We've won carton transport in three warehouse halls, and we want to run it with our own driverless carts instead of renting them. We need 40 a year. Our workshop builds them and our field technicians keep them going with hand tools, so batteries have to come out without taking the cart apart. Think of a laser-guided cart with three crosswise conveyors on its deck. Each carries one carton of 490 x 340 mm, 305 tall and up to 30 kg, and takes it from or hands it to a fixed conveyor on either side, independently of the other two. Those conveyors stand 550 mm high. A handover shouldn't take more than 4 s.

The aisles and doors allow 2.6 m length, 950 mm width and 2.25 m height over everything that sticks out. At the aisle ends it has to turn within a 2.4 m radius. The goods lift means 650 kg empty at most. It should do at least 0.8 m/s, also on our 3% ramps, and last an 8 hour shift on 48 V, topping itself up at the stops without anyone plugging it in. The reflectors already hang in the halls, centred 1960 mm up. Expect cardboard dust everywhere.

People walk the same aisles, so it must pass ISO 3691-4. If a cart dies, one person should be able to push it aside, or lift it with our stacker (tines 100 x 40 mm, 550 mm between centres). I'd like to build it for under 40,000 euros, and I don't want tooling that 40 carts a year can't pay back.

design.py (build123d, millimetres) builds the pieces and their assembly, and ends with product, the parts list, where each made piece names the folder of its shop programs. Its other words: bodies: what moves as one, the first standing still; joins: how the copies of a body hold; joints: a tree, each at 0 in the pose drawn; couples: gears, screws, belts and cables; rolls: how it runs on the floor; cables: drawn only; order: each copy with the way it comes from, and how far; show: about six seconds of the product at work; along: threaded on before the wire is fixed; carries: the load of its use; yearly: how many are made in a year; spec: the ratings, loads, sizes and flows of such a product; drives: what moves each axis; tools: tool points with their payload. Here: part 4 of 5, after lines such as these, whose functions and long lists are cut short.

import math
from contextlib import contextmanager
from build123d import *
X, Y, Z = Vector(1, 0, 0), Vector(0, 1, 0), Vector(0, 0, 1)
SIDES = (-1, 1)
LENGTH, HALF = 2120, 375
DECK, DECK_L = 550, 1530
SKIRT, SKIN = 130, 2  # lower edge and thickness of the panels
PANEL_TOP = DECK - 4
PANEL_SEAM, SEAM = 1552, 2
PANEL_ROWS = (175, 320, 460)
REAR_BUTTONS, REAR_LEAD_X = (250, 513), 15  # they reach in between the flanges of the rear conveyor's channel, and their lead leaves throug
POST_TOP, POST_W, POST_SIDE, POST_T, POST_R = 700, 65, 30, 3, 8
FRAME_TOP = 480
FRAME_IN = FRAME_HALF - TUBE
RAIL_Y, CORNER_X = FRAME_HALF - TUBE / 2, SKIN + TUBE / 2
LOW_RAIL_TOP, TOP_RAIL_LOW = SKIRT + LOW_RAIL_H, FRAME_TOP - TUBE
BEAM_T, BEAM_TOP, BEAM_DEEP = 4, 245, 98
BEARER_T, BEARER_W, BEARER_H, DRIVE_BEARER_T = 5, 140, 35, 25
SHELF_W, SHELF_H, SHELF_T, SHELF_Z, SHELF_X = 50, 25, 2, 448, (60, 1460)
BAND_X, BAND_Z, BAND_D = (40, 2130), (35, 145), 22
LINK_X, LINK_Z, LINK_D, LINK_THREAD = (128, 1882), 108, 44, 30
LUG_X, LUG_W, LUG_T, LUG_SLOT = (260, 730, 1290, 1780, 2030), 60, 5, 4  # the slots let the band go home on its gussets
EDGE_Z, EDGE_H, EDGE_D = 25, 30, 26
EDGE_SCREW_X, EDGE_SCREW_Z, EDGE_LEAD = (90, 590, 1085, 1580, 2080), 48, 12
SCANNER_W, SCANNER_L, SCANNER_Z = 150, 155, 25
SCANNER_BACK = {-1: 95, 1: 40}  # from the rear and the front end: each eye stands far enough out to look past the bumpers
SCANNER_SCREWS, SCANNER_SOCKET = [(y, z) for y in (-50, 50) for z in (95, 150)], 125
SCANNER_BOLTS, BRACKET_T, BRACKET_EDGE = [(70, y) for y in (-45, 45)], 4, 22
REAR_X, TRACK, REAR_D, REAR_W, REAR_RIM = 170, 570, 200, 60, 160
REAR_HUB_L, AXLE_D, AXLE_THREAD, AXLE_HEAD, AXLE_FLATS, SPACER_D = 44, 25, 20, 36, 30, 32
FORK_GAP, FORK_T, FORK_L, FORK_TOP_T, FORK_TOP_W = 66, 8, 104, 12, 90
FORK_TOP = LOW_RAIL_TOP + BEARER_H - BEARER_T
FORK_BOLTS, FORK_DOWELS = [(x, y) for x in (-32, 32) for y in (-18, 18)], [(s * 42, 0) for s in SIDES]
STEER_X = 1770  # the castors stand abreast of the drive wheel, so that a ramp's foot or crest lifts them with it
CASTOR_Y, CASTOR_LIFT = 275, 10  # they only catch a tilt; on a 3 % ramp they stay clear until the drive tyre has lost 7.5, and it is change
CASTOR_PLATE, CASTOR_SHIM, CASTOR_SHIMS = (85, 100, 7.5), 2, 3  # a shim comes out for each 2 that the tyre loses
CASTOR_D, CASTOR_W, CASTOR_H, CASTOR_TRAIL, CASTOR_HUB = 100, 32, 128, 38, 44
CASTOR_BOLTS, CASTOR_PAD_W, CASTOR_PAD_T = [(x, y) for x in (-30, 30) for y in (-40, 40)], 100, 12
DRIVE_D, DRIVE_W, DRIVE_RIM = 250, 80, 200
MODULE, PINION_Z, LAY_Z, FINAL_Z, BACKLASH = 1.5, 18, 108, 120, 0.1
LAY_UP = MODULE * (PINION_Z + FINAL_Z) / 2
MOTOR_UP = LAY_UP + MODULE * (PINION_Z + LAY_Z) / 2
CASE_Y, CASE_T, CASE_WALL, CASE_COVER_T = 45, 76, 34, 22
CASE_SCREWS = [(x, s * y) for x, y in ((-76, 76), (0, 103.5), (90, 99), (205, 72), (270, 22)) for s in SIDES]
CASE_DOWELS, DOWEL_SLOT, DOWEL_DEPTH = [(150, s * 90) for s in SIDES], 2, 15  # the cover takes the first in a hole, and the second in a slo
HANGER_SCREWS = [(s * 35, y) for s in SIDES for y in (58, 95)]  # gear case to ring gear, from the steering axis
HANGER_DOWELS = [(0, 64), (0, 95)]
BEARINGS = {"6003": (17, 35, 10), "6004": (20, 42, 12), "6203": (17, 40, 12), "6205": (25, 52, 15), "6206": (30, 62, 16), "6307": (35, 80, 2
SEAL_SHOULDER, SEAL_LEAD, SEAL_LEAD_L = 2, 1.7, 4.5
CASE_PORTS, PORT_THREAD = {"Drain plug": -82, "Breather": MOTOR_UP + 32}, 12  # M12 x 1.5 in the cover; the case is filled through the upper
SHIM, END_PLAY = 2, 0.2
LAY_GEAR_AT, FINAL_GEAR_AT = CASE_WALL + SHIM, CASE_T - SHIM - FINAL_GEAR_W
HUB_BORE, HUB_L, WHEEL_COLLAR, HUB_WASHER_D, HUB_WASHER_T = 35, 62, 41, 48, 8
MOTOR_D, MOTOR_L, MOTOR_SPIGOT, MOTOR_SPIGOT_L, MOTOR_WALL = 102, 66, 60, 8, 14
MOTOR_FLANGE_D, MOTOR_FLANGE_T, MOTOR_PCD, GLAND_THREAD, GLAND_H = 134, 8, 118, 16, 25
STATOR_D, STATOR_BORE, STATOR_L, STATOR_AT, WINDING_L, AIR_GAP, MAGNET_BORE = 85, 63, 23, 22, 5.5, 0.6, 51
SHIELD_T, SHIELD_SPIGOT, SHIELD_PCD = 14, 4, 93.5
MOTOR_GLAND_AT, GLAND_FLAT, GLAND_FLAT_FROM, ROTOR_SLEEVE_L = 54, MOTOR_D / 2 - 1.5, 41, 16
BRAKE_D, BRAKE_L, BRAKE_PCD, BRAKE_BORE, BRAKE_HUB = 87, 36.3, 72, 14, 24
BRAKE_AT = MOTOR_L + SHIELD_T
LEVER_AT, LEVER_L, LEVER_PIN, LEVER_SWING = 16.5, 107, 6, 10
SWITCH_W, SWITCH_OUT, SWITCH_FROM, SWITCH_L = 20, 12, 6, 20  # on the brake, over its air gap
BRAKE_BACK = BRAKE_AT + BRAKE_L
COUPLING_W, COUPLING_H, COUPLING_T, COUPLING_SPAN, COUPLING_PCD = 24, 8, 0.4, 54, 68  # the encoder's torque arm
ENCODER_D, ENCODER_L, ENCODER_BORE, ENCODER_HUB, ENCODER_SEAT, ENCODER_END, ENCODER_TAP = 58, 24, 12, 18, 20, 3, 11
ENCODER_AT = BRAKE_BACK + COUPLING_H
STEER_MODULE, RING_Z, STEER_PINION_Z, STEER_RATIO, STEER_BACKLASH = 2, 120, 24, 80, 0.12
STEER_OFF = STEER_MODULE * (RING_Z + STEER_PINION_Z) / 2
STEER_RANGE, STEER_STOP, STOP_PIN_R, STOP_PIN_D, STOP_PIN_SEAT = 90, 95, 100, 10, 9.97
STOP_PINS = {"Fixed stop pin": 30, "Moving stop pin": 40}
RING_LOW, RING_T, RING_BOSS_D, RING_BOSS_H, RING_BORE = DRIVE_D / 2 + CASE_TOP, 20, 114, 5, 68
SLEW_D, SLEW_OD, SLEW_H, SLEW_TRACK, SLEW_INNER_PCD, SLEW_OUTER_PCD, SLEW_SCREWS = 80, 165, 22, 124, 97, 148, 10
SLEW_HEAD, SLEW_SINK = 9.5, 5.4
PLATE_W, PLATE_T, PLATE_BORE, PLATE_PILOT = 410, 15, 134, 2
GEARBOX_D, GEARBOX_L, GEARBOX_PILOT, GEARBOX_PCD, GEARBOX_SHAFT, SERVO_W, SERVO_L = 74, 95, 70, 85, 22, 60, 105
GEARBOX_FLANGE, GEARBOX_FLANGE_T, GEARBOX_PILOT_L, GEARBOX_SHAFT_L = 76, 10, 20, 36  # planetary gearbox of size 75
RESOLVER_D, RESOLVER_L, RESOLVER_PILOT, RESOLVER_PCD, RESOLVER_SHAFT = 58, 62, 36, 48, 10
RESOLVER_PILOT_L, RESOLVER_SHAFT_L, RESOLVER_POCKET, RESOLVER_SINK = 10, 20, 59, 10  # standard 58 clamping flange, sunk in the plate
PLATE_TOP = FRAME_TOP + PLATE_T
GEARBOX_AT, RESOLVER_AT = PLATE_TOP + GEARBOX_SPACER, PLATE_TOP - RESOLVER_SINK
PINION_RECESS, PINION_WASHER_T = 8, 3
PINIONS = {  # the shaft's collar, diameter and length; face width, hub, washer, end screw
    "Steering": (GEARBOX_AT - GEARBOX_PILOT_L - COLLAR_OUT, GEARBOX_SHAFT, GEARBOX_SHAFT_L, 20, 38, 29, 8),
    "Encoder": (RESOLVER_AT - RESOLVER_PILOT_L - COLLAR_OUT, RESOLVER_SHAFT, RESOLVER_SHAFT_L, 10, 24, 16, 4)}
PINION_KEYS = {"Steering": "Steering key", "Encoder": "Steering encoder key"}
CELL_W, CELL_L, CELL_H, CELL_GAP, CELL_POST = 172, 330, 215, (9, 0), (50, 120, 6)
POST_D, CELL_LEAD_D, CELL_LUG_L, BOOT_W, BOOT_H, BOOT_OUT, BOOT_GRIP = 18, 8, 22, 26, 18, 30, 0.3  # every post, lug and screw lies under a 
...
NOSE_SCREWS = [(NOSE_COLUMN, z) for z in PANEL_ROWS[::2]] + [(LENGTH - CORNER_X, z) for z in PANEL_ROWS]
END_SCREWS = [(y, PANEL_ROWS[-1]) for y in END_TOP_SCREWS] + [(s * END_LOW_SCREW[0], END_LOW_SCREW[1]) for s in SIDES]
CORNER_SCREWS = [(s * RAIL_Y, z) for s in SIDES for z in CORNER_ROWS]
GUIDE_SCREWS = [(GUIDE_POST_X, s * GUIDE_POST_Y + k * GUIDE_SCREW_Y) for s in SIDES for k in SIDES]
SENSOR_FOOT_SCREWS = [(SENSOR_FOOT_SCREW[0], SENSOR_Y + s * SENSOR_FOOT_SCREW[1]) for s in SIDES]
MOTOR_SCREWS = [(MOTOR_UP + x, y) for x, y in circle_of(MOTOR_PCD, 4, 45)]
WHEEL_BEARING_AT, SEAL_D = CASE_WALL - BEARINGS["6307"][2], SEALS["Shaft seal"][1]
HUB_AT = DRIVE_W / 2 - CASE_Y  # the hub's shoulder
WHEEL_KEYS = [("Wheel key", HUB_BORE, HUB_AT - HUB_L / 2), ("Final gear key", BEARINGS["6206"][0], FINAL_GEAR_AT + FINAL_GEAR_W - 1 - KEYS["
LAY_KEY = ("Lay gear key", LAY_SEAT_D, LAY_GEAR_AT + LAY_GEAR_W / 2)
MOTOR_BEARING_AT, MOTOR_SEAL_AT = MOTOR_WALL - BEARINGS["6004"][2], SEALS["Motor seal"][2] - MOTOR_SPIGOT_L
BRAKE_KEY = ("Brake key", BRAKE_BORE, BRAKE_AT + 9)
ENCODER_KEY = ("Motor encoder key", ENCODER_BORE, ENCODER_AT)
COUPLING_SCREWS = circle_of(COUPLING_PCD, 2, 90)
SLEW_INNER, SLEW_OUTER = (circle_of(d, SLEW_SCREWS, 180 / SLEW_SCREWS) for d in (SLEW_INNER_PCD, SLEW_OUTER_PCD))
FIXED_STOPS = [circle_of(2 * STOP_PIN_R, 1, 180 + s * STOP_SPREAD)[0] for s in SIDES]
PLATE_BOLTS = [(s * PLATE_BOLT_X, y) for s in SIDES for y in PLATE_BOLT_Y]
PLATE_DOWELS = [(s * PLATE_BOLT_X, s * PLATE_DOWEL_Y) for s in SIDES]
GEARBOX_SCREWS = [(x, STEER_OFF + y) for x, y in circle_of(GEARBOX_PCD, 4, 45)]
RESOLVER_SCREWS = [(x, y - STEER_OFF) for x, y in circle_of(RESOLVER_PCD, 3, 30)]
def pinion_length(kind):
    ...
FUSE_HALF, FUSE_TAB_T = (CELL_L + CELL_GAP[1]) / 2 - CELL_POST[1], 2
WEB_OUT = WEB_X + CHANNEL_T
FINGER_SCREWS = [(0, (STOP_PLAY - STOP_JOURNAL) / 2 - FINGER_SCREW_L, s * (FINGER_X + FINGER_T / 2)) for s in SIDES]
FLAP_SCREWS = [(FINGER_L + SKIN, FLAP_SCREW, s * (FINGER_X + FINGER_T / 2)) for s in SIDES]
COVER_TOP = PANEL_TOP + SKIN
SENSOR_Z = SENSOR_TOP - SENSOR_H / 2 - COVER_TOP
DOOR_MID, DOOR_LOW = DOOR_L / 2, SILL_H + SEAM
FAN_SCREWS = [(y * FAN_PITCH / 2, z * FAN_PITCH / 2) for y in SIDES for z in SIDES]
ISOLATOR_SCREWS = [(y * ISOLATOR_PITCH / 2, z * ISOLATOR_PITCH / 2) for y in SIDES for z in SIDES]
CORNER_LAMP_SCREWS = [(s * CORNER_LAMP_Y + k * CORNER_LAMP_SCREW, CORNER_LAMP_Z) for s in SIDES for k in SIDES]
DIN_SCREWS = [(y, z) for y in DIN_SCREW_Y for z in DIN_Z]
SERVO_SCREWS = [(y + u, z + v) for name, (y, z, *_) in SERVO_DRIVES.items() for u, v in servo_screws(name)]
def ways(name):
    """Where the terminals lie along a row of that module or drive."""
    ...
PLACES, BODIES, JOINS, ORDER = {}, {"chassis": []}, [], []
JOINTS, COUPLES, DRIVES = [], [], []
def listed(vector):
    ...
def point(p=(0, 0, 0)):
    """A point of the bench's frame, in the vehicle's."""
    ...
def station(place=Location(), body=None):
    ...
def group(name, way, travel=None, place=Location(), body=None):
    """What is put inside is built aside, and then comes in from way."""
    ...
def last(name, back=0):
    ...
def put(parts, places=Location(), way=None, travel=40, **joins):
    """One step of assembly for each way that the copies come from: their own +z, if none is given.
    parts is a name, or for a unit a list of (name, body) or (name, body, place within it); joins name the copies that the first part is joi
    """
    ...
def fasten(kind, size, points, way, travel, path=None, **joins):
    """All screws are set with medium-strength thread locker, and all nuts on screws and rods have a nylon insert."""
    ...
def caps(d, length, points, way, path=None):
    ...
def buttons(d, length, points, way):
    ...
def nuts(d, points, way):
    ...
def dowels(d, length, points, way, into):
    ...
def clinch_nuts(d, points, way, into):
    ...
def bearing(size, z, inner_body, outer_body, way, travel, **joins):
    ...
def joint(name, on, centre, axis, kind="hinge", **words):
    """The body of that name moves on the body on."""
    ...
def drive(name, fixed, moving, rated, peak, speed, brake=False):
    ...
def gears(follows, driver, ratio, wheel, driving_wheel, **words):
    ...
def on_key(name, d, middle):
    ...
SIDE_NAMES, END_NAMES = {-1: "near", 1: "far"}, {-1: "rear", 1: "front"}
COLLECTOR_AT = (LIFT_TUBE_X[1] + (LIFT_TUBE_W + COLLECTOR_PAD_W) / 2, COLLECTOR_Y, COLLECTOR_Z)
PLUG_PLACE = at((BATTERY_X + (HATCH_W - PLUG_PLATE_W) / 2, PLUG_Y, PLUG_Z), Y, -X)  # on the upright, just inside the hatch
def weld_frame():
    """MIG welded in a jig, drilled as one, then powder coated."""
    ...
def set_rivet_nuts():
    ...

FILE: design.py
def fit_rear_wheel(s):
    """The fork is welded round a gauge 0.2 longer than the stack of spacers and bearings, which the nut takes up. Two dowels set it straight."""
    wheel, top = f"{SIDE_NAMES[s]} rear wheel", FORK_TOP - REAR_D / 2
    gap, half, wide = FORK_GAP / 2, REAR_HUB_L / 2, BEARINGS["6205"][2]
    joint(wheel, "chassis", (REAR_X, s * TRACK / 2, REAR_D / 2), Y)
    with group(f"{wheel} in its fork", -Z, 230, at((REAR_X, s * TRACK / 2, REAR_D / 2), Y * -s, X * s)):
        plate = put("Fork top", at((0, top, 0), Y, X))
        put("Fork cheek", [Pos(0, 0, k * (gap + FORK_T / 2)) for k in SIDES], -Y, weld=plate)
        dowels(8, 16, [(x, top + BEARER_T - 16, y) for x, y in FORK_DOWELS], Y, plate)
        with group(wheel, -Y, 150):
            hub = put([("Rear hub", wheel)])
            put([("Rear tyre", wheel)], travel=70, press=hub)
            bearing("6205", -half, "chassis", wheel, -Z, 30)
            put("Inner spacer", Pos(0, 0, wide - half))
            bearing("6205", half - wide, "chassis", wheel, Z, 30)
            put("Outer spacer", [at((0, 0, k * half), Z * k) for k in SIDES])
            JOINS.extend([last("Bearing 6205 outer ring", k), *hub, "press"] for k in range(2))
        put("Rear axle", Pos(0, 0, -gap - FORK_T), -Z, 120)
        put("Axle washer", Pos(0, 0, gap + FORK_T))
        nuts(AXLE_THREAD, [(0, 0, gap + FORK_T + 3)], Z)
    caps(12, 20, [(REAR_X + x, s * TRACK / 2 + y, FORK_TOP + BEARER_T) for x, y in FORK_BOLTS], Z)


def fit_castor(s):
    fork, wheel, axle = f"{SIDE_NAMES[s]} castor", f"{SIDE_NAMES[s]} castor wheel", (-CASTOR_TRAIL, 0, CASTOR_D / 2 - CASTOR_H)
    with station(Pos(STEER_X, s * CASTOR_Y, CASTOR_H + CASTOR_LIFT)):
        for k in reversed(range(CASTOR_SHIMS)):
            put("Castor shim", Pos(0, 0, k * CASTOR_SHIM), -Z)
        put([("Castor plate", None), ("Castor fork", fork), ("Castor wheel", wheel, at(axle, Y))], way=-Z)
        caps(8, 20, on_z(CASTOR_BOLTS, -3), -Z)
        joint(fork, "chassis", (0, 0, 0), Z)
        joint(wheel, fork, axle, Y)


def fit_scanner(end):
    bolts = [(x - SCANNER_BACK[end], y) for x, y in SCANNER_BOLTS]
    with station(at((LENGTH / 2 + end * (LENGTH / 2 - SCANNER_BACK[end]), 0, SCANNER_Z), Z, X * -end)):
        with group(f"{END_NAMES[end]} scanner", -Z, 130):
            bracket = put("Scanner bracket" if end < 0 else "Front scanner bracket")
            clinch_nuts(6, on_z(bolts, BEAM_TOP - BEAM_T - BRACKET_T - SCANNER_Z), -Z, bracket)
            put([("Scanner", None), ("Scanner window", None)], way=-X, travel=70)
            caps(6, 12, [(BRACKET_T, y, z) for y, z in SCANNER_SCREWS], X)
        caps(6, 12, on_z(bolts, BEAM_TOP - SCANNER_Z), Z)


def fit_charging():
    with station(Pos(COLLECTOR_AT)):
        put([("Charge collector", None), *(("Charge shoe", None, Pos(0, s * SHOE_Y, -COLLECTOR_H)) for s in SIDES)], way=-Z)
        caps(8, 16, [(0, s * COLLECTOR_BOLT, -COLLECTOR_FLANGE_T) for s in SIDES], -Z)
    with station(PLUG_PLACE):
        put("Battery plug")
        caps(5, 30, [(0, y, PLUG_H) for y in PLUG_SCREWS], Z)


MESH = Rot(0, 0, 180 / PINION_Z)  # half a pitch of the traction pinions
STEER_MESH = Rot(0, 0, 180 / STEER_PINION_Z)


def build_traction_motor():
    case = put("Motor case")
    put([("Stator stack", None), ("Stator winding", None, Pos(0, 0, STATOR_L)), ("Stator winding", None, at((0, 0, 0), -Z))], Pos(0, 0, STATOR_AT), travel=60, glue=case)
    with group("rotor", Z, 130, MESH, "traction rotor"):
        rotor = put("Rotor shaft")
        put("Rotor sleeve", at((0, 0, MOTOR_BEARING_AT), -Z), Z, 155, press=rotor)
        bearing("6004", MOTOR_BEARING_AT, None, "steering", Z, 140, press=rotor)
        hub = put("Rotor hub", travel=130, press=rotor)
        put("Magnet rotor", Pos(0, 0, STATOR_AT), travel=125, glue=hub)
        bearing("6003", MOTOR_L - SHIELD_SPIGOT, None, "steering", Z, 80, press=rotor)
    put("End shield", Pos(0, 0, MOTOR_L), travel=80)
    caps(4, 20, on_z(circle_of(SHIELD_PCD, 4, 45), BRAKE_AT), Z)
    put("Motor seal", at((0, 0, MOTOR_SEAL_AT), -Z), travel=60, press=case)
    put([("Brake key", "traction rotor")], MESH * on_key(*BRAKE_KEY))
    put([("Brake body", None), ("Brake switch", None), ("Brake disc", "traction rotor", MESH), ("Brake lever", "brake release", Pos(0, 0, LEVER_AT))], Pos(0, 0, BRAKE_AT), travel=70)
    joint("brake release", "steering", (0, 0, BRAKE_AT + LEVER_AT), X, range=[0, LEVER_SWING], holds_by="hand")
    caps(4, 45, on_z(circle_of(BRAKE_PCD, 3, 60), BRAKE_BACK), Z)
    put([("Motor encoder key", "traction rotor")], MESH * on_key(*ENCODER_KEY), travel=10)
    put([("Motor encoder", None), ("Encoder coupling", None), ("Encoder disc", "traction rotor", MESH)], Pos(0, 0, ENCODER_AT))
    with station(body="traction rotor"):
        caps(4, 12, [(0, 0, ENCODER_AT + ENCODER_SEAT + ENCODER_END)], Z)  # with thread locker; the key takes the torque
    caps(3, 6, on_z(COUPLING_SCREWS, BRAKE_BACK + COUPLING_T), Z)  # last, so that the coupling lies free of strain
    put("Motor gland", at((GLAND_FLAT, 0, MOTOR_GLAND_AT), X))


def build_gear_case():
    """In the case's frame: x up, z along the wheel's axis. It is filled with semi-fluid grease; cover, motor and wheel sleeve go on with liquid sealant."""
    case = put("Gear case")
    put("Shaft seal", Pos(0, 0, SEAL_SHOULDER), travel=80, press=case)
    with group("traction motor", -Z, 60, at((MOTOR_UP, 0, 0), -Z, X)):
        build_traction_motor()
    caps(6, 20, on_z(MOTOR_SCREWS, -MOTOR_FLANGE_T), -Z)
    with group("gear set", Z, 150):  # each shaft is pressed up on the bench, on an anvil; the two are meshed from the side and lowered together
        with group("wheel shaft", Z, 150, body="traction"):  # it passes the seal without touching; the lip's sleeve follows from outside
            axle = put("Wheel shaft")
            put("Final gear key", on_key(*WHEEL_KEYS[1]))
            put("Final gear", Pos(0, 0, FINAL_GEAR_AT), travel=45, press=axle)
            put("Wheel shaft shim", Pos(0, 0, CASE_T - SHIM))
            bearing("6206", CASE_T, None, "steering", Z, 20, press=axle)
            bearing("6307", WHEEL_BEARING_AT, None, "steering", -Z, 105, press=axle)
        with group("layshaft", X, 80, Pos(LAY_UP, 0, 0) * MESH, "layshaft"):
            lay = put("Layshaft")
            put("Lay gear key", on_key(*LAY_KEY))
            put("Lay gear", Pos(0, 0, LAY_GEAR_AT), -Z)
            put("Layshaft shim", Pos(0, 0, CASE_WALL), -Z)
            bearing("6203", CASE_WALL - BEARINGS["6203"][2], None, "steering", -Z, 20, press=lay)
            bearing("6203", CASE_T, None, "steering", Z, 20, press=lay)
    dowels(8, 24, on_z(CASE_DOWELS, CASE_T - 12), Z, case)
    put("Gear cover", Pos(0, 0, CASE_T))
    caps(6, 35, on_z(CASE_SCREWS, CASE_T + CASE_COVER_T), Z)
    for name, x in CASE_PORTS.items():
        put(name, Pos(x, 0, CASE_T + CASE_COVER_T))
    with station(body="traction"):
        put("Wheel sleeve", Pos(0, 0, HUB_AT), -Z, 85)
        put("Wheel key", on_key(*WHEEL_KEYS[0]))
        with group("drive wheel", -Z, 70, Pos(0, 0, -CASE_Y)):
            hub = put("Drive hub")
            put("Drive tyre", travel=90, press=hub)
        put("Hub washer", at((0, 0, HUB_AT - HUB_L), -Z))
        caps(12, 35, [(0, 0, HUB_AT - HUB_L - HUB_WASHER_T)], -Z)
    joint("traction", "steering", (0, 0, -CASE_Y), Z)
    joint("layshaft", "steering", (LAY_UP, 0, 0), Z)
    joint("traction rotor", "steering", (MOTOR_UP, 0, 0), Z)
    gears("layshaft", "traction", -FINAL_Z / PINION_Z, "Layshaft", "Final gear")
    gears("traction rotor", "layshaft", -LAY_Z / PINION_Z, "Rotor shaft", "Lay gear")
    drive("traction", "Stator stack", "Magnet rotor", 90, 180, 450, brake=True)


SLEW_LOW = RING_LOW + RING_T + RING_BOSS_H


def fit_pinion(kind, screw_length):
    """On its key, and drawn onto the shaft's collar by a washer and an end screw with thread locker."""
    collar, d, length, *_, screw = PINIONS[kind]
    low = collar - pinion_length(kind)
    with station(STEER_MESH, f"{kind.lower()} pinion"):
        put(PINION_KEYS[kind], on_key(PINION_KEYS[kind], d, collar - length / 2), travel=10)
        put(f"{kind} pinion", Pos(0, 0, low), -Z, 50)
        put(f"{kind} pinion washer", at((0, 0, low + PINION_RECESS), -Z))
        buttons(screw, screw_length, [(0, 0, low + PINION_RECESS - PINION_WASHER_T)], -Z)


def build_drive_plate():
    plate = put("Drive plate", Pos(0, 0, FRAME_TOP))
    put("Pinion guard", [at((0, s * STEER_OFF, FRAME_TOP), Z, X * s) for s in SIDES], -Z, weld=plate)
    put([("Slewing outer ring", None), ("Slewing inner ring", "steering")], Pos(0, 0, SLEW_LOW), -Z)
    caps(5, 25, on_z(SLEW_OUTER, SLEW_LOW + SLEW_SINK), -Z)
    put("Fixed stop pin", [Pos(x, y, PLATE_TOP - STOP_PINS["Fixed stop pin"]) for x, y in FIXED_STOPS], press=plate)
    put("Gearbox spacer", Pos(0, STEER_OFF, PLATE_TOP))
    with group("steering motor", Z, 75, Pos(0, STEER_OFF, 0)):
        put([("Steering motor", None), ("Steering output", "steering pinion", STEER_MESH), ("Steering rotor", "steering rotor")], Pos(0, 0, GEARBOX_AT))
        fit_pinion("Steering", 20)
    caps(6, 30, on_z(GEARBOX_SCREWS, GEARBOX_AT + GEARBOX_FLANGE_T), Z)
    put([("Steering encoder", None), ("Steering encoder shaft", "encoder pinion", STEER_MESH)], Pos(0, -STEER_OFF, RESOLVER_AT), travel=60)
    caps(4, 12, on_z(RESOLVER_SCREWS, FRAME_TOP), -Z)
    with station(Pos(0, -STEER_OFF, 0)):
        fit_pinion("Encoder", 12)


def fit_drive():
    with station(Pos(STEER_X, 0, 0)):
        joint("steering", "chassis", (0, 0, SLEW_LOW), Z, range=[-STEER_RANGE, STEER_RANGE])
        with group("steered drive", Z, 490):
            with station(body="steering"):
                with station(at((0, CASE_Y, DRIVE_D / 2), Y, Z)):
                    build_gear_case()
                dowels(8, 24, on_z(HANGER_DOWELS, RING_LOW - 12), Z, last("Gear case"))
                wheel = put("Ring gear", Pos(0, 0, RING_LOW))
                caps(10, 30, on_z(HANGER_SCREWS, RING_LOW + RING_T - 11), Z)
                put("Moving stop pin", Pos(-STOP_PIN_R, 0, RING_LOW), press=wheel)
            with group("drive plate", Z, 50):
                build_drive_plate()
            with station(body="steering"):
                caps(5, 25, on_z(SLEW_INNER, SLEW_LOW + SLEW_H - SLEW_SINK), Z)
        dowels(8, 24, on_z(PLATE_DOWELS, PLATE_TOP - 24), Z, last("Drive plate"))
        caps(10, 35, on_z(PLATE_BOLTS, PLATE_TOP), Z)
        for name, y in (("steering pinion", STEER_OFF), ("steering rotor", STEER_OFF), ("encoder pinion", -STEER_OFF)):
            joint(name, "chassis", (0, y, PLATE_TOP), Z)
    gears("steering pinion", "steering", -RING_Z / STEER_PINION_Z, "Steering pinion", "Ring gear")
    gears("encoder pinion", "steering", -RING_Z / STEER_PINION_Z, "Encoder pinion", "Ring gear")
    gears("steering rotor", "steering pinion", STEER_RATIO, "Steering rotor", "Steering output", unit=True)
    drive("steering", "Steering motor", "Steering rotor", 150, 200, 45)

BOARD_PLACE = at((WEB_X + BOARD_LIFT, 0, BOARD_Z), X, Y)


def stop_name(lane, s):
    return f"{SIDE_NAMES[s]} stop {lane}"


def build_channel(lane, side):
    with group(f"{END_NAMES[side]} channel {lane}", X * side, 40):
        channel = put("Conveyor channel" if side > 0 else "Rear conveyor channel", at((side * WEB_X, 0, FRAME_TOP), Z, X * side))
        put("Jack lug", at((side * WEB_OUT, JACK_LUG_Y + JACK_LUG_T / 2, ROLLER_Z), Y, X * side), X * side, 50, weld=channel)
        put("Stop bush", [at((side * WEB_X, s * STOP_Y, STOP_Z), X * -side) for s in SIDES], press=channel)
        clinch_nuts(5, [(side * x, y, PANEL_TOP - CHANNEL_T) for x, y in GUIDE_SCREWS + SENSOR_FOOT_SCREWS * (side > 0)], -Z, channel)
        if side > 0:
            put("Board standoff", [at((WEB_X, u, BOARD_Z + v), X) for u, v in BOARD_SCREWS], -X, press=channel)
        elif lane == 1:
            put("Channel grommet", Pos(-WEB_X - REAR_LEAD_X, REAR_BUTTONS[0], FRAME_TOP + CHANNEL_T))


def fit_conveyor(lane):
    """Built standing on its rear channel. The belt goes on slack, with the tail roller at the inner end of its slots; the jack screws then
    stretch and track it, and its pull keeps them tight. It is drawn stretched throughout"""
    conveyor, head = f"conveyor {lane}", (0, -END_ROLLER_Y, ROLLER_Z)
    with group(conveyor, Z, 80):
        build_channel(lane, -1)
        put("Conveyor tie", [at((0, s * TIE_Y, ROLLER_Z), X) for s in SIDES])
        caps(8, 16, [(-WEB_OUT, s * TIE_Y, ROLLER_Z) for s in SIDES], -X)
        put([("Motor roller core", None), ("Motor roller shell", conveyor)], at(head, X))
        joint(conveyor, "chassis", head, X)
        drive(conveyor, "Motor roller core", "Motor roller shell", 2.2, 5, 640)
        for k, y in enumerate((*BED_Y, END_ROLLER_Y), 1):
            idler, kind = f"roller {lane}.{k}", "Roller" if y in BED_Y else "Tail roller"
            put([(f"{kind} axle", None), (f"{kind} shell", idler)], at((0, y, ROLLER_Z), X))
            joint(idler, "chassis", (0, y, ROLLER_Z), X)
            COUPLES.append({"follows": idler, "drive": conveyor, "between": [last(f"{kind} shell"), last("Motor roller shell")], "belt": f"Belt-{lane}"})
        put("Belt", Pos(0, 0, ROLLER_Z), X, 355)
        for s in SIDES:
            stop = stop_name(lane, s)
            with station(at((0, s * STOP_Y, STOP_Z), X * s, Y * s), stop):
                put("Stop finger", Pos(0, 0, -s * (FINGER_X + FINGER_T / 2)), Y)
                put("Stop shaft", way=Z * s, travel=400)
                put("Stop finger", Pos(0, 0, s * (FINGER_X + FINGER_T / 2)), Z * s)
                put("Stop flap", way=X)
                buttons(4, 10, FLAP_SCREWS, X)
                fasten("Set screw", f"M4x{FINGER_SCREW_L}", FINGER_SCREWS, -Y, FINGER_SCREW_L + 5)
                joint(stop, "chassis", (0, 0, 0), Z, range=[0, STOP_RAISE])  # it finds its zero on the end roller's collars
        build_channel(lane, 1)
        caps(8, 16, [(WEB_OUT, s * TIE_Y, ROLLER_Z) for s in SIDES], X)
        put("Roller nut", at((WEB_OUT, *head[1:]), X))
        caps(5, 35, [(s * JACK_X, JACK_LUG_Y + JACK_LUG_T, ROLLER_Z) for s in SIDES], Y)
        for s in SIDES:
            with station(at((WEB_OUT, s * STOP_Y, STOP_Z), X, Y * -s)):
                put([("Stop motor", None), ("Stop motor output", stop_name(lane, s), Rot(0, 0, 90 + 90 * s))], travel=50)
                caps(3, 45, on_z(STOP_SCREWS, STOP_BOX_T), Z)
            drive(stop_name(lane, s), "Stop motor", "Stop motor output", 2.5, 3, 120)  # the board's current limit sets the peak
        with station(BOARD_PLACE):
            put("Lane board")
            caps(3, 8, on_z(BOARD_SCREWS, BOARD_T), Z)
    caps(8, 20, [(k * (WEB_X + CHANNEL_BOLT_X), s * RAIL_Y, FRAME_TOP + CHANNEL_T) for k in SIDES for s in SIDES], Z)


CELL_PLACES = {(i, j): at((i * (CELL_W + CELL_GAP[0]) / 2, j * (CELL_L + CELL_GAP[1]) / 2, TRAY_T), Z, X * i) for i in SIDES for j in SIDES}
POST_X, INNER_POST_Y, OUTER_POST_Y = (CELL_W + CELL_GAP[0]) / 2 + CELL_POST[0], FUSE_HALF, FUSE_HALF + 2 * CELL_POST[1]
WIRED_POSTS = [(-1, OUTER_POST_Y, X), (1, OUTER_POST_Y, -X), (1, INNER_POST_Y, X)]  # in each half of the string: row, y, and the way that the lead leaves


def fit_battery():
    """Drawn out, the far blocks lift off, and the near ones slide forward in the tray."""
    top, slide = TRAY_T + CELL_H, SLIDE_Z - TRAY_Z
    with station(Pos(BATTERY_X, 0, TRAY_Z)):
        for s in SIDES:
            put([("Slide rail", None), ("Slide member", "battery tray")], at((s * RUNNER_X, 0, slide), Z * -s, X * -s), [X * -s * 40, Z * 80])
            fasten("Button screw", "M5x10", [(s * (RUNNER_X - SLIDE_WALL), y, slide) for y in SLIDE_SCREWS], X * -s, 35)
        joint("battery tray", "chassis", (0, 0, slide), Y, "slide", range=[0, SLIDE_TRAVEL], holds_by=[last("Slide member"), last("Slide rail")],
              after={"hatch lock": 90, "battery hatch": 120})
        with group("battery", Y, 730, body="battery tray"):
            tray = put("Battery tray")
            put("Battery rod", [Pos(0, s * CLAMP_ROD_Y, 0) for s in SIDES], weld=tray)
            put("Tray handle", Pos(0, TRAY_L / 2, HANDLE_Z), Y, weld=tray)
            for s in SIDES:
                clinch_nuts(5, [(s * (TRAY_W / 2 - TRAY_T), y, slide) for y in TRAY_SCREWS], X * -s, tray)
            lips = [((i * (TRAY_W / 2 - TRAY_T), j * CELL_L / 2), X * -i) for i in SIDES for j in SIDES] + [((0, j * (TRAY_L / 2 - TRAY_T)), Y * -j) for j in SIDES]
            put("Battery packing", [at((*p, PACKING_Z), way) for p, way in lips], glue=tray)
            # they stand between the packing strips, and the bar's nuts also draw them down
            cells = {(i, j): put("Battery", place, travel=250, rests=tray) for (i, j), place in CELL_PLACES.items()}
            put("Battery clamp", Pos(0, 0, top))
            nuts(8, [(0, s * CLAMP_ROD_Y, top + CLAMP_T) for s in SIDES], Z)
            with station(Pos(-POST_X, 0, top + CELL_POST[2])):
                fuse = put("Battery fuse")
                caps(6, 10, [(0, s * FUSE_HALF, FUSE_TAB_T) for s in SIDES], Z)
                put("Fuse cover", Pos(0, 0, -CELL_POST[2]), press=fuse)
            for j in SIDES:
                for i, y, way in WIRED_POSTS:
                    with station(at((i * POST_X, j * y, top + CELL_POST[2]), Z, way)):
                        put("Cable lug")
                        caps(6, 10, [(0, 0, FUSE_TAB_T)], Z)
                        put("Terminal cover", Pos(0, 0, -CELL_POST[2]), press=cells[i, j])
        with station(body="battery tray"):
            for s in SIDES:
                fasten("Button screw", "M5x8", [(s * (TRAY_W / 2 + SLIDE_WALL), y, slide) for y in TRAY_SCREWS], X * s, 35)
    put("Battery foot", Pos(FOOT_X, RAIL_Y, FOOT_UP), -Z, 140)  # drawn raised; it is screwed down before the tray is drawn out


def fit_far_side():
    """The hinges are welded on with the hatch wedged in its opening."""
    hinge = (BATTERY_X - (HATCH_W - SEAM) / 2, HALF + HINGE_D / 2)
    with group("far side", [X * -CAM_L, Y * 60]):
        panel = put("Far side panel", Pos(0, HALF - SKIN / 2, SKIRT))
        hatch = put([("Battery hatch", "battery hatch")], Pos(BATTERY_X, HALF - SKIN / 2, HATCH_Z), Y)
        for s in SIDES:
            put([("Hinge pin", None), ("Hinge socket", "battery hatch")], Pos(*hinge, HATCH_Z + s * HINGE_PITCH / 2), Y, weld=panel)
            JOINS.append([last("Hinge socket"), *hatch, "weld"])
        with station(at((LOCK_AT[0], HALF, LOCK_AT[1]), Y), "battery hatch"):
            panel_devices([("Hatch lock", None), ("Hatch knob", "hatch lock")], [(0, 0)], SKIN)
            with station(body="hatch lock"):
                put("Hatch cam", Pos(0, 0, -LOCK_GRIP), -Z)
                buttons(6, 10, [(0, 0, -LOCK_GRIP - CAM_T)], -Z)
            joint("hatch lock", "battery hatch", (0, 0, 0), Z, range=[0, 90], holds_by=[last("Hatch knob"), last("Hatch lock")])
    joint("battery hatch", "chassis", (*hinge, HATCH_Z), Z, range=[0, HATCH_SWING], holds_by="hand", after={"hatch lock": 90})


def fit_panels():
    put("Side panel", Pos(0, SKIN / 2 - HALF, SKIRT), -Y)
    fit_far_side()
    for s in SIDES:
        put("Nose panel", Pos(PANEL_SEAM, s * (HALF - SKIN / 2), SKIRT), Y * s)
        buttons(5, 16, [(x, s * HALF, z) for x, z in SIDE_SCREWS + NOSE_SCREWS if x != CORNER_X], Y * s)
    with group("rear panel", -X, 70):
        put("Rear panel", Pos(0, 0, SKIRT))
        with station(at((0, 0, REAR_BUTTONS[1]), -X)):
            panel_devices(STOP_BUTTON, [(s * REAR_BUTTONS[0], 0) for s in SIDES], SKIN)
    buttons(5, 16, [(0, y, z) for y, z in END_SCREWS], -X)
    put("Front panel", Pos(LENGTH - SKIN, 0, SKIRT), X, 130)
    buttons(5, 16, [(LENGTH, y, z) for y, z in END_SCREWS + CORNER_SCREWS], X)
    for s in SIDES:
        put(f"{SIDE_NAMES[s].title()} corner post", Pos(0, s * HALF, SKIRT), -X)
        buttons(5, 20, [(CORNER_X, s * (HALF + POST_T), z) for z in PANEL_ROWS], Y * s)
    buttons(5, 20, [(-POST_T, y, z) for y, z in CORNER_SCREWS], -X)
    put("Rear deck cover", Pos(LANE_X[0], 0, PANEL_TOP), travel=160)
    put("Middle deck cover", [Pos(x, 0, PANEL_TOP) for x in LANE_X[:-1]])
    put("Front deck cover", Pos(LANE_X[-1], 0, PANEL_TOP), travel=160)


def fit_guides(lane):
    for side in SIDES:
        with station(Rot(0, 0, 90 - 90 * side)):
            posts = [(GUIDE_POST_X, s * GUIDE_POST_Y) for s in SIDES]
            put("Guide bracket", [at((x, y, COVER_TOP), X * s, Y * s) for s, (x, y) in zip(SIDES, posts)], Z, 160)
            caps(5, 16, on_z(GUIDE_SCREWS, COVER_TOP + GUIDE_FOOT_H), Z)
            with group(f"{END_NAMES[side]} guide {lane}", -X, 50):
                rail = put("Guide rail", Pos(GUIDE_X, 0, GUIDE_Z))
                put("Guide stem", [at((GUIDE_X + GUIDE_D / 2, y, GUIDE_Z), X) for _, y in posts], weld=rail)
            put("Guide knob", [Pos(x, y, GUIDE_Z + STEM_D / 2 + KNOB_L) for x, y in posts])
    put("Deck grommet", [Pos(DROP_X, y, COVER_TOP) for y in (-EYE_Y, SENSOR_Y, EYE_Y)])
    put("Edge photocell", [at((GUIDE_POST_X + GUIDE_POST_T / 2, s * EYE_Y, EYE_Z), X) for s in SIDES], travel=25)
    with station(Pos(SENSOR_BACK, SENSOR_Y, COVER_TOP)):
        put("Sensor bracket", travel=100)
        buttons(5, 12, [(SENSOR_FOOT_SCREW[0] - SENSOR_BACK, s * SENSOR_FOOT_SCREW[1], SENSOR_T) for s in SIDES], Z)
        put("Presence photocell", at((0, 0, SENSOR_Z), -X))
        caps(3, 12, [(SENSOR_T, s * SENSOR_SCREW, SENSOR_Z) for s in SIDES], X)


HANGER_PLACE = at((STEER_X - DECK_L, HANGER_Y, HANGER_Z), -Y)


def weld_cabinet():
    """Stitch welded from inside, then powder coated."""
    floor = put("Cabinet floor")
    put("Latch keeper", [at((DOOR_MID, s * (HALF - LATCH_DEEP), FLOOR_T), Z, X * s) for s in SIDES], travel=60, weld=floor)
    with group("hood", -X, 600):
        hood = put("Cabinet hood")
        clinch_nuts(5, on_z(CONSOLE_SCREWS, CAB_H - SKIN), -Z, hood)
        for s in SIDES:
            with group(f"{SIDE_NAMES[s]} stiffener", X, 40, Pos(SKIN + STIFFENER_D, s * STIFFENER_Y, 0)):
                stiffener = put("Wall stiffener", at((0, 0, BACKPLATE_LOW + BACKPLATE_H / 2), -X, Z), weld=hood)
                clinch_nuts(6, [(-STIFFENER_T, 0, z) for z in BACKPLATE_SCREW_Z], -X, stiffener)
        gutter_y = CAB_SEAM_Y + SEAM + SKIN + TONGUE_PLAY + STIFFENER_T - STIFFENER_W / 2
        put("Cover gutter", [Pos(DOOR_MID, s * gutter_y, CAB_H - SKIN - STIFFENER_D) for s in SIDES], -Z, weld=hood)
        ribs = put("Mast rib", [Pos(MAST_X + s * RIB_PITCH / 2, 0, 0) for s in SIDES], -Z, weld=hood)
        put("Mast pad", Pos(MAST_X, 0, CAB_H - SKIN), -Z, 70, weld=ribs)
        put("Cable hanger", HANGER_PLACE, -Z, weld=hood)
    JOINS.append([*hood, *floor, "weld"])
    sides = [put(f"{SIDE_NAMES[s].title()} cabinet side", way=Y * s, travel=70, weld=floor + hood + ribs)[0] for s in SIDES]
    put("End wall", Pos(CAB_L - SKIN, 0, 0), X, weld=floor + hood + sides)
    put("Fascia standoff", [at((CAB_L - SKIN, y, z), X) for y, z in FASCIA_SCREWS], -X, 30, press=last("End wall"))
    put("Floor grommet", [Pos(FLOOR_GROMMET[0], s * FLOOR_GROMMET[1], FLOOR_T) for s in SIDES])
    put("Floor grommet", HANGER_PLACE)
    put("Roof grommet", [Pos(x, y, CAB_H) for x, y in (*ROOF_GROMMETS, (MAST_X, 0))])


def panel_devices(parts, points, wall, path=None):
    """Devices for 22 mm holes in a wall whose face is z = 0, with their ring nuts behind it."""
    put(parts, [Pos(p) for p in points], travel=65)
    put("Panel nut", [at((x, y, -wall), -Z) for x, y in points], path, 60)


STOP_BUTTON = [("Stop button", None), ("Stop button head", None)]


def fit_end_wall():
    with station(at((CAB_L, 0, 0), X, Y)):
        by_side = [Z * -280, X * -2 * HALF]  # through the near side's opening
        panel_devices(STOP_BUTTON, [(s * BUTTONS_LOW[0], BUTTONS_LOW[1]) for s in SIDES], SKIN, by_side)
        with station(Pos(ISOLATOR_AT)):
            put("Isolator", travel=70)
            caps(4, 10, on_z(ISOLATOR_SCREWS, -SKIN), -Z, by_side)
        panel_devices("Sounder", [SOUNDER_AT], SKIN, by_side)
        put("Corner lamp", [Pos(s * CORNER_LAMP_Y, CORNER_LAMP_Z) for s in SIDES])
        caps(4, 10, on_z(CORNER_LAMP_SCREWS, -SKIN), -Z, by_side)
        put("Fan filter", Pos(0, FAN_Z))
        put([("Fan frame", None), ("Fan rotor", "fan")], at((0, FAN_Z, -SKIN), -Z), by_side)
        put("Fan guard", at((0, FAN_Z, -SKIN - FAN_T), -Z), by_side)
        caps(4, 35, [(y, FAN_Z + z, -SKIN - FAN_T - FAN_GUARD_T) for y, z in FAN_SCREWS], -Z, by_side)
        joint("fan", "chassis", (0, FAN_Z, -FAN_T / 2), Z)
        drive("fan", "Fan frame", "Fan rotor", 0.01, 0.02, 12000)


BACKPLATE_PLACE = at((SKIN + STIFFENER_D, 0, 0), X, Y)
FASCIA_PLACE = at((CAB_L + GASKET_GAP + FASCIA_D + SKIN, 0, 0), X, Y)


def fit_backplate():
    with station(BACKPLATE_PLACE):
        with group("backplate", [Z * 10, X * -670]):
            plate = put("Backplate")
            clinch_nuts(5, on_z(DIN_SCREWS, 0), -Z, plate)
            clinch_nuts(4, on_z(SERVO_SCREWS, 0), -Z, plate)
            rails = put("DIN rail", [Pos(0, z, BACKPLATE_T) for z in DIN_Z])
            buttons(5, 8, on_z(DIN_SCREWS, BACKPLATE_T + 1), Z)
            for name, (rail, y, w, *_) in MODULES.items():
                for k in range(CONTACTORS if name == "Contactor" else 1):
                    with station(Pos(y + k * CONTACTOR_PITCH, DIN_Z[rail], BACKPLATE_T)):
                        put(name, snap=rails[rail])
                        put("End clamp", [Pos(s * (w + END_CLAMP[0]) / 2, 0) for s in SIDES], snap=rails[rail])
            for name, (y, z, *_) in SERVO_DRIVES.items():
                put(name, Pos(y, z, BACKPLATE_T))
            caps(4, 10, on_z(SERVO_SCREWS, BACKPLATE_T + 5), Z)
        caps(6, 10, [(s * STIFFENER_Y, z, BACKPLATE_T) for s in SIDES for z in BACKPLATE_SCREW_Z], Z)


def fit_fascia():
    put("Fascia gasket", Pos(CAB_L, 0, 0), X, glue=last("End wall"))
    with group("fascia", X, 60):
        face = put("Fascia", Pos(CAB_L + GASKET_GAP, 0, 0))
        put("Fascia rim", Pos(CAB_L + GASKET_GAP, 0, 0), X, weld=face)
        with station(FASCIA_PLACE):
            put("Terminal", Pos(0, TERMINAL_Z), travel=50)
            caps(4, 10, [(y, TERMINAL_Z + z, -SKIN) for y, z in TERMINAL_SCREWS], -Z)
            panel_devices(STOP_BUTTON, [(s * BUTTONS_HIGH[0], BUTTONS_HIGH[1]) for s in SIDES], SKIN)
            panel_devices("Push button", [RESET_AT, RELEASE_AT], SKIN)
            panel_devices("Key switch", [KEY_SWITCH_AT], SKIN)
    with station(FASCIA_PLACE):
        buttons(5, 10, on_z(FASCIA_SCREWS, 0), Z)


MAST_TOP = MAST_FOOT_T + MAST_L + MAST_PLUG_T


def fit_mast_and_console():
    with station(Pos(MAST_X, 0, CAB_H)):
        with group("mast", Z, 40):
            foot = put("Mast foot")
            pole = put("Mast", Pos(0, 0, MAST_FOOT_T), weld=foot)
            put("Mast plug", Pos(0, 0, MAST_FOOT_T + MAST_L), weld=pole)
        caps(8, 20, on_z(MAST_BOLTS, MAST_FOOT_T), Z)
    put("Console standoff", [Pos(x, y, CAB_H) for x, y in CONSOLE_SCREWS])
    seat, wall = CAB_H + CONSOLE_H - CONSOLE_SPOT, CONSOLE_WALL - CONSOLE_SPOT
    with group("console", Z, MAST_TOP + 10):
        put("Console", Pos(CONSOLE_X, 0, CAB_H))
        with station(Pos(0, 0, seat)):
            panel_devices("Signal lamp", LAMPS, wall)
            put("Antenna stalk", Pos(ANTENNA_AT))
            put("Antenna", Pos(*ANTENNA_AT, STALK_H))
            put("Antenna nut", at((*ANTENNA_AT, -wall), -Z), travel=75)
    buttons(5, 12, on_z(CONSOLE_SCREWS, seat), Z)
    with station(Pos(MAST_X, 0, CAB_H + MAST_TOP)):
        put("Head plate")
        caps(6, 12, on_z(circle_of(MAST_PLUG_PCD, 4, 45), HEAD_PLATE_T), Z)
        put([("Navigation head", None), ("Navigation window", None)], Pos(0, 0, HEAD_PLATE_T))
        for x, y in circle_of(HEAD_PCD, 4):
            caps(6, 16, [(x, y, 0)], -Z, [Z * -25, Vector(x, y) * 2])


def fit_side_cover(s):
    with station(at((DOOR_MID, 0, 0), Z, X * s)):
        with group(f"{SIDE_NAMES[s]} side cover", [Z * (TONGUE_W + 2), Y * 90]):
            skin = put("Side cover")
            put("Cover cheek", Pos(s * (SKIN / 2 - DOOR_MID), 0, 0), X * -s, weld=skin)
            put("Cover tongue", at((0, CAB_SEAM_Y + SEAM, CAB_H - SKIN - TONGUE_W / 2), -Y), -Z, weld=skin)
        put("Cover latch", at((0, HALF, LATCH_Z), Y))
        buttons(6, 10, [(0, HALF - LATCH_DEEP + 3, LATCH_Z)], Y)


def fit_bumper(s):
    side, face = SIDE_NAMES[s], s * (HALF + BAND_D)
    with group(f"{side} bumper", Y * s, 70):
        band = put(f"{side.title()} bumper band", Pos(0, s * HALF, BAND_Z[0]))
        put("Bumper lug", [at((x, s * RAIL_Y, SKIRT), Z, X * s) for x in LUG_X], Y * -s, weld=band)
        put("Optical link", [at((x, face, LINK_Z), Y * s) for x in LINK_X])
        put("Link nut", [at((x, face - s * SKIN, LINK_Z), Y * -s) for x in LINK_X])
        put("Safety edge", at((sum(BAND_X) / 2, face, EDGE_Z), Z, X * s), Y * s)
        buttons(5, 8, [(x, face - s * SKIN, EDGE_SCREW_Z) for x in EDGE_SCREW_X], Y * -s)
    caps(8, 25, [(x, s * RAIL_Y, SKIRT - LUG_T) for x in LUG_X], -Z)


CABINET_PLACE = Pos(DECK_L, 0, FRAME_TOP)
LANE_PLACES = {lane: Pos(x, 0, 0) for lane, x in enumerate(LANE_X, 1)}

weld_frame()
set_rivet_nuts()
for side in SIDES:
    fit_rear_wheel(side)
    fit_castor(side)
    fit_scanner(side)
fit_charging()
fit_drive()
fit_battery()
for lane, place in LANE_PLACES.items():
    with station(place):
        fit_conveyor(lane)
fit_panels()
for lane, place in LANE_PLACES.items():
    with station(place):
        fit_guides(lane)
with station(CABINET_PLACE):
    with group("cabinet", Z, 260):
        weld_cabinet()
        fit_end_wall()
    for x in FLOOR_BOLT_X:
        caps(8, 20, [(x, s * RAIL_Y, FLOOR_T) for s in SIDES], Z, [Z * 300, X * (DOOR_MID - x), Z * CAB_H])
    fit_backplate()
    fit_fascia()
    fit_mast_and_console()
    put("Name plate", at((0, 0, TAG_Z), -X), glue=last("Cabinet hood"))
    for side in SIDES:
        fit_side_cover(side)
for side in SIDES:
    fit_bumper(side)
for lane, x in enumerate(LANE_X, 1):
    put([("Carton", f"carton {lane}")], Pos(x, CARTON_Y, DECK), travel=200)
    joint(f"carton {lane}", "chassis", (x, CARTON_Y, DECK), Y, "slide", range=[-HALF - CARTON_L, HALF + CARTON_L], loose=True)


# ---------------------------------------------------------------- cables
# A cable of several cores is one line, and plugs, ties, the service loops at fascia and console and all lugs but the battery's are left off

CABLES, BEND = [], 3.6  # bend radius in diameters
RED, BLUE, ORANGE, LEAD, BUS = "#c0281e plastic", "#2a58a8 plastic", "#e07818 plastic", "black rubber", "#6a3d9a plastic"


def cable(d, finish, *route, body=None, carried=0):
    """Straight runs between the points of route, with round corners; so many of the first points are carried by that body."""
    route, through = [point(p) for p in route], []
    runs = [(b - a).normalized() for a, b in zip(route, route[1:])]
    for k, (p, before, after) in enumerate(zip(route, runs[:1] + runs, runs + runs[-1:])):
        setback = BEND * d * math.tan(math.acos(min(before.dot(after), 1)) / 2)
        ends = [(p - before * setback, before), (p + after * setback, after)] if setback > 0.1 else [(p, after)]
        through += [[body if k < carried else "chassis", listed(q), listed(way)] for q, way in ends]
    CABLES.append({"d": d, "finish": finish, "through": through})


def terminal(name, way, row, copy=0):
    """The mouth of a terminal on the backplate, in the cabinet's frame; way is a name or a number, and row is -1 below and 1 above."""
    if name in THROUGH_WAYS:
        way = THROUGH_WAYS[name].index(way)
    if name in MODULES:
        rail, y, _, h, deep = MODULES[name]
        y, z, deep = y + copy * CONTACTOR_PITCH, DIN_Z[rail] + row * (h - STEP_H) / 2, deep - STEP_D
    else:
        y, z, _, h, _ = SERVO_DRIVES[name]
        z, deep = z + row * (h + SERVO_PLUG_H) / 2, SERVO_PLUG_D
    return Vector(SKIN + STIFFENER_D + BACKPLATE_T + deep, y + ways(name)[way], z)


def across(d, x, start, end):
    """Out of start along x, over in the plane at x, square if there is room for the bends, and into end."""
    a, b = Vector(start), Vector(end)
    square = min(abs(a.Y - b.Y), abs(a.Z - b.Z)) > 2.1 * BEND * d
    return [a, (x, a.Y, a.Z), *[(x, a.Y, b.Z)] * square, (x, b.Y, b.Z), b]


RISER_X, RISER_Y, RISER_PITCH = DECK_L + FLOOR_GROMMET[0], FLOOR_GROMMET[1], 11  # three rows of three cables pass each floor grommet
UNDER_BEARER, ON_SHELF = TOP_RAIL_LOW - 15, SHELF_Z + SHELF_T + 3.5


def riser(s, column, row, z, end):
    """From height z up through a floor grommet, and on to a point in the cabinet."""
    x, y, end = RISER_X + column * RISER_PITCH, s * (RISER_Y + row * RISER_PITCH), Vector(end) + CABINET_PLACE.position
    return [(x, y, z), (x, y, FRAME_TOP + 40 + 12 * row), (x, end.Y, end.Z), end]


def field_cable(d, finish, s, column, row, block_name, way, *route):
    """From a device in the body, through that place in a floor grommet, to the lower mouth of a way."""
    cable(d, finish, *route, *riser(s, column, row, route[-1][2], terminal(block_name, way, -1)))


def wire_lane(lane):
    x0, plug_top, column = LANE_X[lane - 1], WEB_X + BOARD_LIFT + BOARD_T + 8, 2 - lane
    out = lambda plug, x: [(x, BOARD_PLUGS[plug][0], BOARD_Z + BOARD_PLUGS[plug][1]) for x in (plug_top, x)]
    for s, plug, d, finish, block_name in ((-1, "power", 6, LEAD, "Lane terminals"), (1, "bus", 5, BUS, "Bus terminals")):
        start = [(x0 + x, y, z) for x, y, z in out(plug, DROP_X + 2)]
        x, _, z = start[-1]
        y, low = s * (RISER_Y + RISER_PITCH * (lane == 2)), UNDER_BEARER - 12 * (LANES - lane)
        shelf = [(x, y, ON_SHELF), (SHELF_X[1] + 15, y, ON_SHELF), (SHELF_X[1] + 45, s * RISER_Y, low)] if lane < LANES else [(x, y, low)]
        field_cable(d, finish, s, column, 0, block_name, lane - 1, *start, (x, y, z), *shelf)
    with station(LANE_PLACES[lane]):
        x, upper, lower = DROP_X - 10, BOARD_Z + BOARD_PLUGS["sensor"][1], BOARD_Z + BOARD_PLUGS["roller"][1]
        cable(5, LEAD, *out("roller", x), (x, 0, lower - 8), (x, 30 - STOP_Y, lower - 8), *((u, -END_ROLLER_Y, ROLLER_Z) for u in (x, WEB_OUT + STUD_L)))
        cable(4, LEAD, *out("sensor", DROP_X), (DROP_X, SENSOR_Y, upper), *((x, SENSOR_Y, COVER_TOP + SENSOR_Z) for x in (DROP_X, SENSOR_BACK)))
        for s in SIDES:
            can, tail = WEB_OUT + STOP_CAN_X, STOP_Y - STOP_BOX_L[0] - STOP_CAN_L
            cable(4, LEAD, *out(f"{SIDE_NAMES[s]} stop", x), (x, s * (tail - 70), upper), (can, s * (tail - 25), STOP_Z), (can, s * tail, STOP_Z))
            cable(4, LEAD, *out(f"{SIDE_NAMES[s]} eye", DROP_X + 10), (DROP_X + 10, s * (GUIDE_POST_Y - 80), upper), (DROP_X, s * (GUIDE_POST_Y - 40), upper),
                  (DROP_X, s * EYE_Y, upper), *((x, s * EYE_Y, EYE_Z) for x in (DROP_X, GUIDE_POST_X + GUIDE_POST_T / 2 + 6)))


ISOLATOR_POLES = [(CAB_L - ISOLATOR_L, ISOLATOR_AT[0], ISOLATOR_AT[1] + s * POLE_PITCH / 2) for s in SIDES]

def wire_battery():
    """The battery's two leads are long enough for the tray's travel."""
    top, low, inner = TRAY_Z + TRAY_T + CELL_H + CELL_POST[2] + CELL_LEAD_D / 2, PLUG_Z - PLUG_L / 2 - 29, -(RISER_Y - RISER_PITCH)
    rear, front = (BATTERY_X + s * POST_X for s in SIDES)
    poles, y = [PLUG_PLACE.position.X + s * PLUG_W / 4 for s in SIDES], PLUG_Y + PLUG_H / 2
    for s, x, finish in zip(SIDES, poles[::-1], (BLUE, RED)):
        outer, middle = s * OUTER_POST_Y, s * INNER_POST_Y
        cable(CELL_LEAD_D, LEAD, (rear + CELL_LUG_L, outer, top), (front - CELL_LUG_L, outer, top), body="battery tray", carried=2)
        cable(CELL_LEAD_D, finish, (front + CELL_LUG_L, middle, top), (x, middle, top), (x, y, top), (x, y, PLUG_Z + PLUG_L / 2), body="battery tray", carried=2)
    plus, minus = ([(x, y, PLUG_Z - PLUG_L / 2), (x, y, low)] for x in poles)
    x, pole = RISER_X + RISER_PITCH, Vector(ISOLATOR_POLES[0]) + CABINET_PLACE.position
    cable(8, RED, *plus, (poles[0], 0, low), (poles[0], inner, low + 12), (x, inner, low + 12), (x, inner, FRAME_TOP + 35), (x + 90, inner, pole.Z), (x + 250, pole.Y, pole.Z), pole)
    field_cable(8, BLUE, -1, 0, -1, "Minus terminals", 0, *minus, (poles[1], inner, low))
    x, z = COLLECTOR_AT[0] + COLLECTOR_W / 2, COLLECTOR_Z - COLLECTOR_H / 2
    for s, finish, block_name, way in ((-1, RED, "Fuse terminals", "charging"), (1, BLUE, "Minus terminals", 1)):  # a lead from each shoe
        y, over = COLLECTOR_Y + s * SHOE_Y, low + 26 - 3 * s
        field_cable(5, finish, -1, s / 4 - 1, -1, block_name, way, (x, y, z), (x + 38, y, z), (x + 38, y, over), (x + 38, inner, over))


def wire_body():
    for s in SIDES:
        y, over, block_name = s * (HALF + BAND_D - 11), SKIRT + 6, f"{SIDE_NAMES[s].title()} terminals"
        for column, x in zip(SIDES, LINK_X):
            start, end = x - column * LINK_THREAD / 2, RISER_X + column * RISER_PITCH
            hump = [(start + 15, y, LINK_Z), (start + 55, y, over), (end - 80, y, over), (end - 40, y, LINK_Z)] * (column < 0)  # over the lugs and the tines' way
            field_cable(4, LEAD, s, column, 1, block_name, f"{END_NAMES[column]} link", (start, y, LINK_Z), *hump, (end, y, LINK_Z))
        field_cable(4, LEAD, s, 0, 1, block_name, "edge", (RISER_X, s * (HALF + BAND_D), EDGE_SCREW_Z))
    z, y, under = SCANNER_Z + SCANNER_SOCKET, RISER_Y - RISER_PITCH, SHELF_Z - 4
    x = REAR_X + REAR_D / 2 + 30
    field_cable(7, LEAD, 1, -1, -1, "Far terminals", "rear scanner", (SCANNER_BACK[-1] + 14, 0, z), (x, 0, z), (x, y, z), (x, y, under), (SHELF_X[1] + 15, y, under), (SHELF_X[1] + 55, y, UNDER_BEARER))
    x = LENGTH - SCANNER_BACK[1] - 14
    field_cable(7, LEAD, 1, 1, -1, "Far terminals", "front scanner", (x, 0, z), (x - 30, 0, z), (x - 30, y, z + 50))
    # the rear stop buttons: from the near one to the far one, then under the shelf to the far one low on the front
    (y, z), back, x = REAR_BUTTONS, 47, LANE_X0 - WEB_X - REAR_LEAD_X
    beside, under, low = FRAME_IN - SHELF_W + 3, SHELF_Z - 3, UNDER_BEARER - 36
    cable(4, LEAD, (back, -y, z - 5), (x, -y, z - 5), (x, y, z - 5), (back, y, z - 5))
    cable(4, LEAD, (back, y, z + 5), (x, y, z + 5), (x, y, under), (x, beside, under), (SHELF_X[1] + 15, beside, under), (SHELF_X[1] + 55, beside, low),
          *riser(1, 1.55, 0, low, (CAB_L - 47, BUTTONS_LOW[0], BUTTONS_LOW[1] - 6)))


def wire_drives():
    """In the cabinet's frame. The traction motor's leads rise through the slewing bearing to the hanger, and twist by 135 degrees a metre at most."""
    x, axis, bore_low = STEER_X - DECK_L, DRIVE_D / 2 + MOTOR_UP - FRAME_TOP, RING_LOW - FRAME_TOP
    for d, finish, (ahead, along, radius), (u, v), end in (
            (10, ORANGE, (0, MOTOR_GLAND_AT, GLAND_FLAT + GLAND_H), (0, CASE_Y - MOTOR_GLAND_AT), terminal("Traction drive", 9, -1)),
            (4, LEAD, (0, BRAKE_AT + 25, BRAKE_D / 2), (10, -22), terminal("Brake relay", 0, 1)),
            (4, LEAD, (BRAKE_D / 2 + SWITCH_OUT - 3, BRAKE_AT + SWITCH_FROM + 2, SWITCH_W / 2), (16, -10), terminal("Safety controller", 11, 1)),
            (5, BUS, (0, ENCODER_AT + ENCODER_L / 2, ENCODER_D / 2 + 8), (-10, -18), terminal("Safety controller", 10, 1))):
        y = CASE_Y - along
        rise = [(x + ahead, y, axis + radius), *[(x + ahead, y, bore_low - 50), (x + u, v, bore_low - 12)] * (y != v), (x + u, v, bore_low + 10)]
        loop = [(x + u, v, HANGER_Z), (x + u, HANGER_DROP, HANGER_Z), (x + u, HANGER_DROP, end.Z)]
        past = [(x + u - 70, HANGER_DROP, end.Z), (x + u - 70, end.Y, end.Z)] if end.Z > HANGER_Z else [(x - 80, end.Y, end.Z)]
        cable(d, finish, *rise, *loop, *past, end, body="steering", carried=len(rise))
    for d, finish, z, way in ((7, ORANGE, 30, 4), (5, BUS, 85, 7)):
        start, end = Vector(x - SERVO_W / 2 - 12, STEER_OFF, GEARBOX_AT - FRAME_TOP + GEARBOX_L + z), terminal("Steering drive", way, -1)
        cable(d, finish, start, start - X * 25, end + X * 50, end)
    end = terminal("Safety controller", 1, 1)
    cable(5, BUS, (x, -STEER_OFF, PLATE_T - RESOLVER_SINK + RESOLVER_L + 12), (x, -STEER_OFF, end.Z + 25), (x - 50, -STEER_OFF, end.Z + 25), (x - 50, end.Y, end.Z), end)
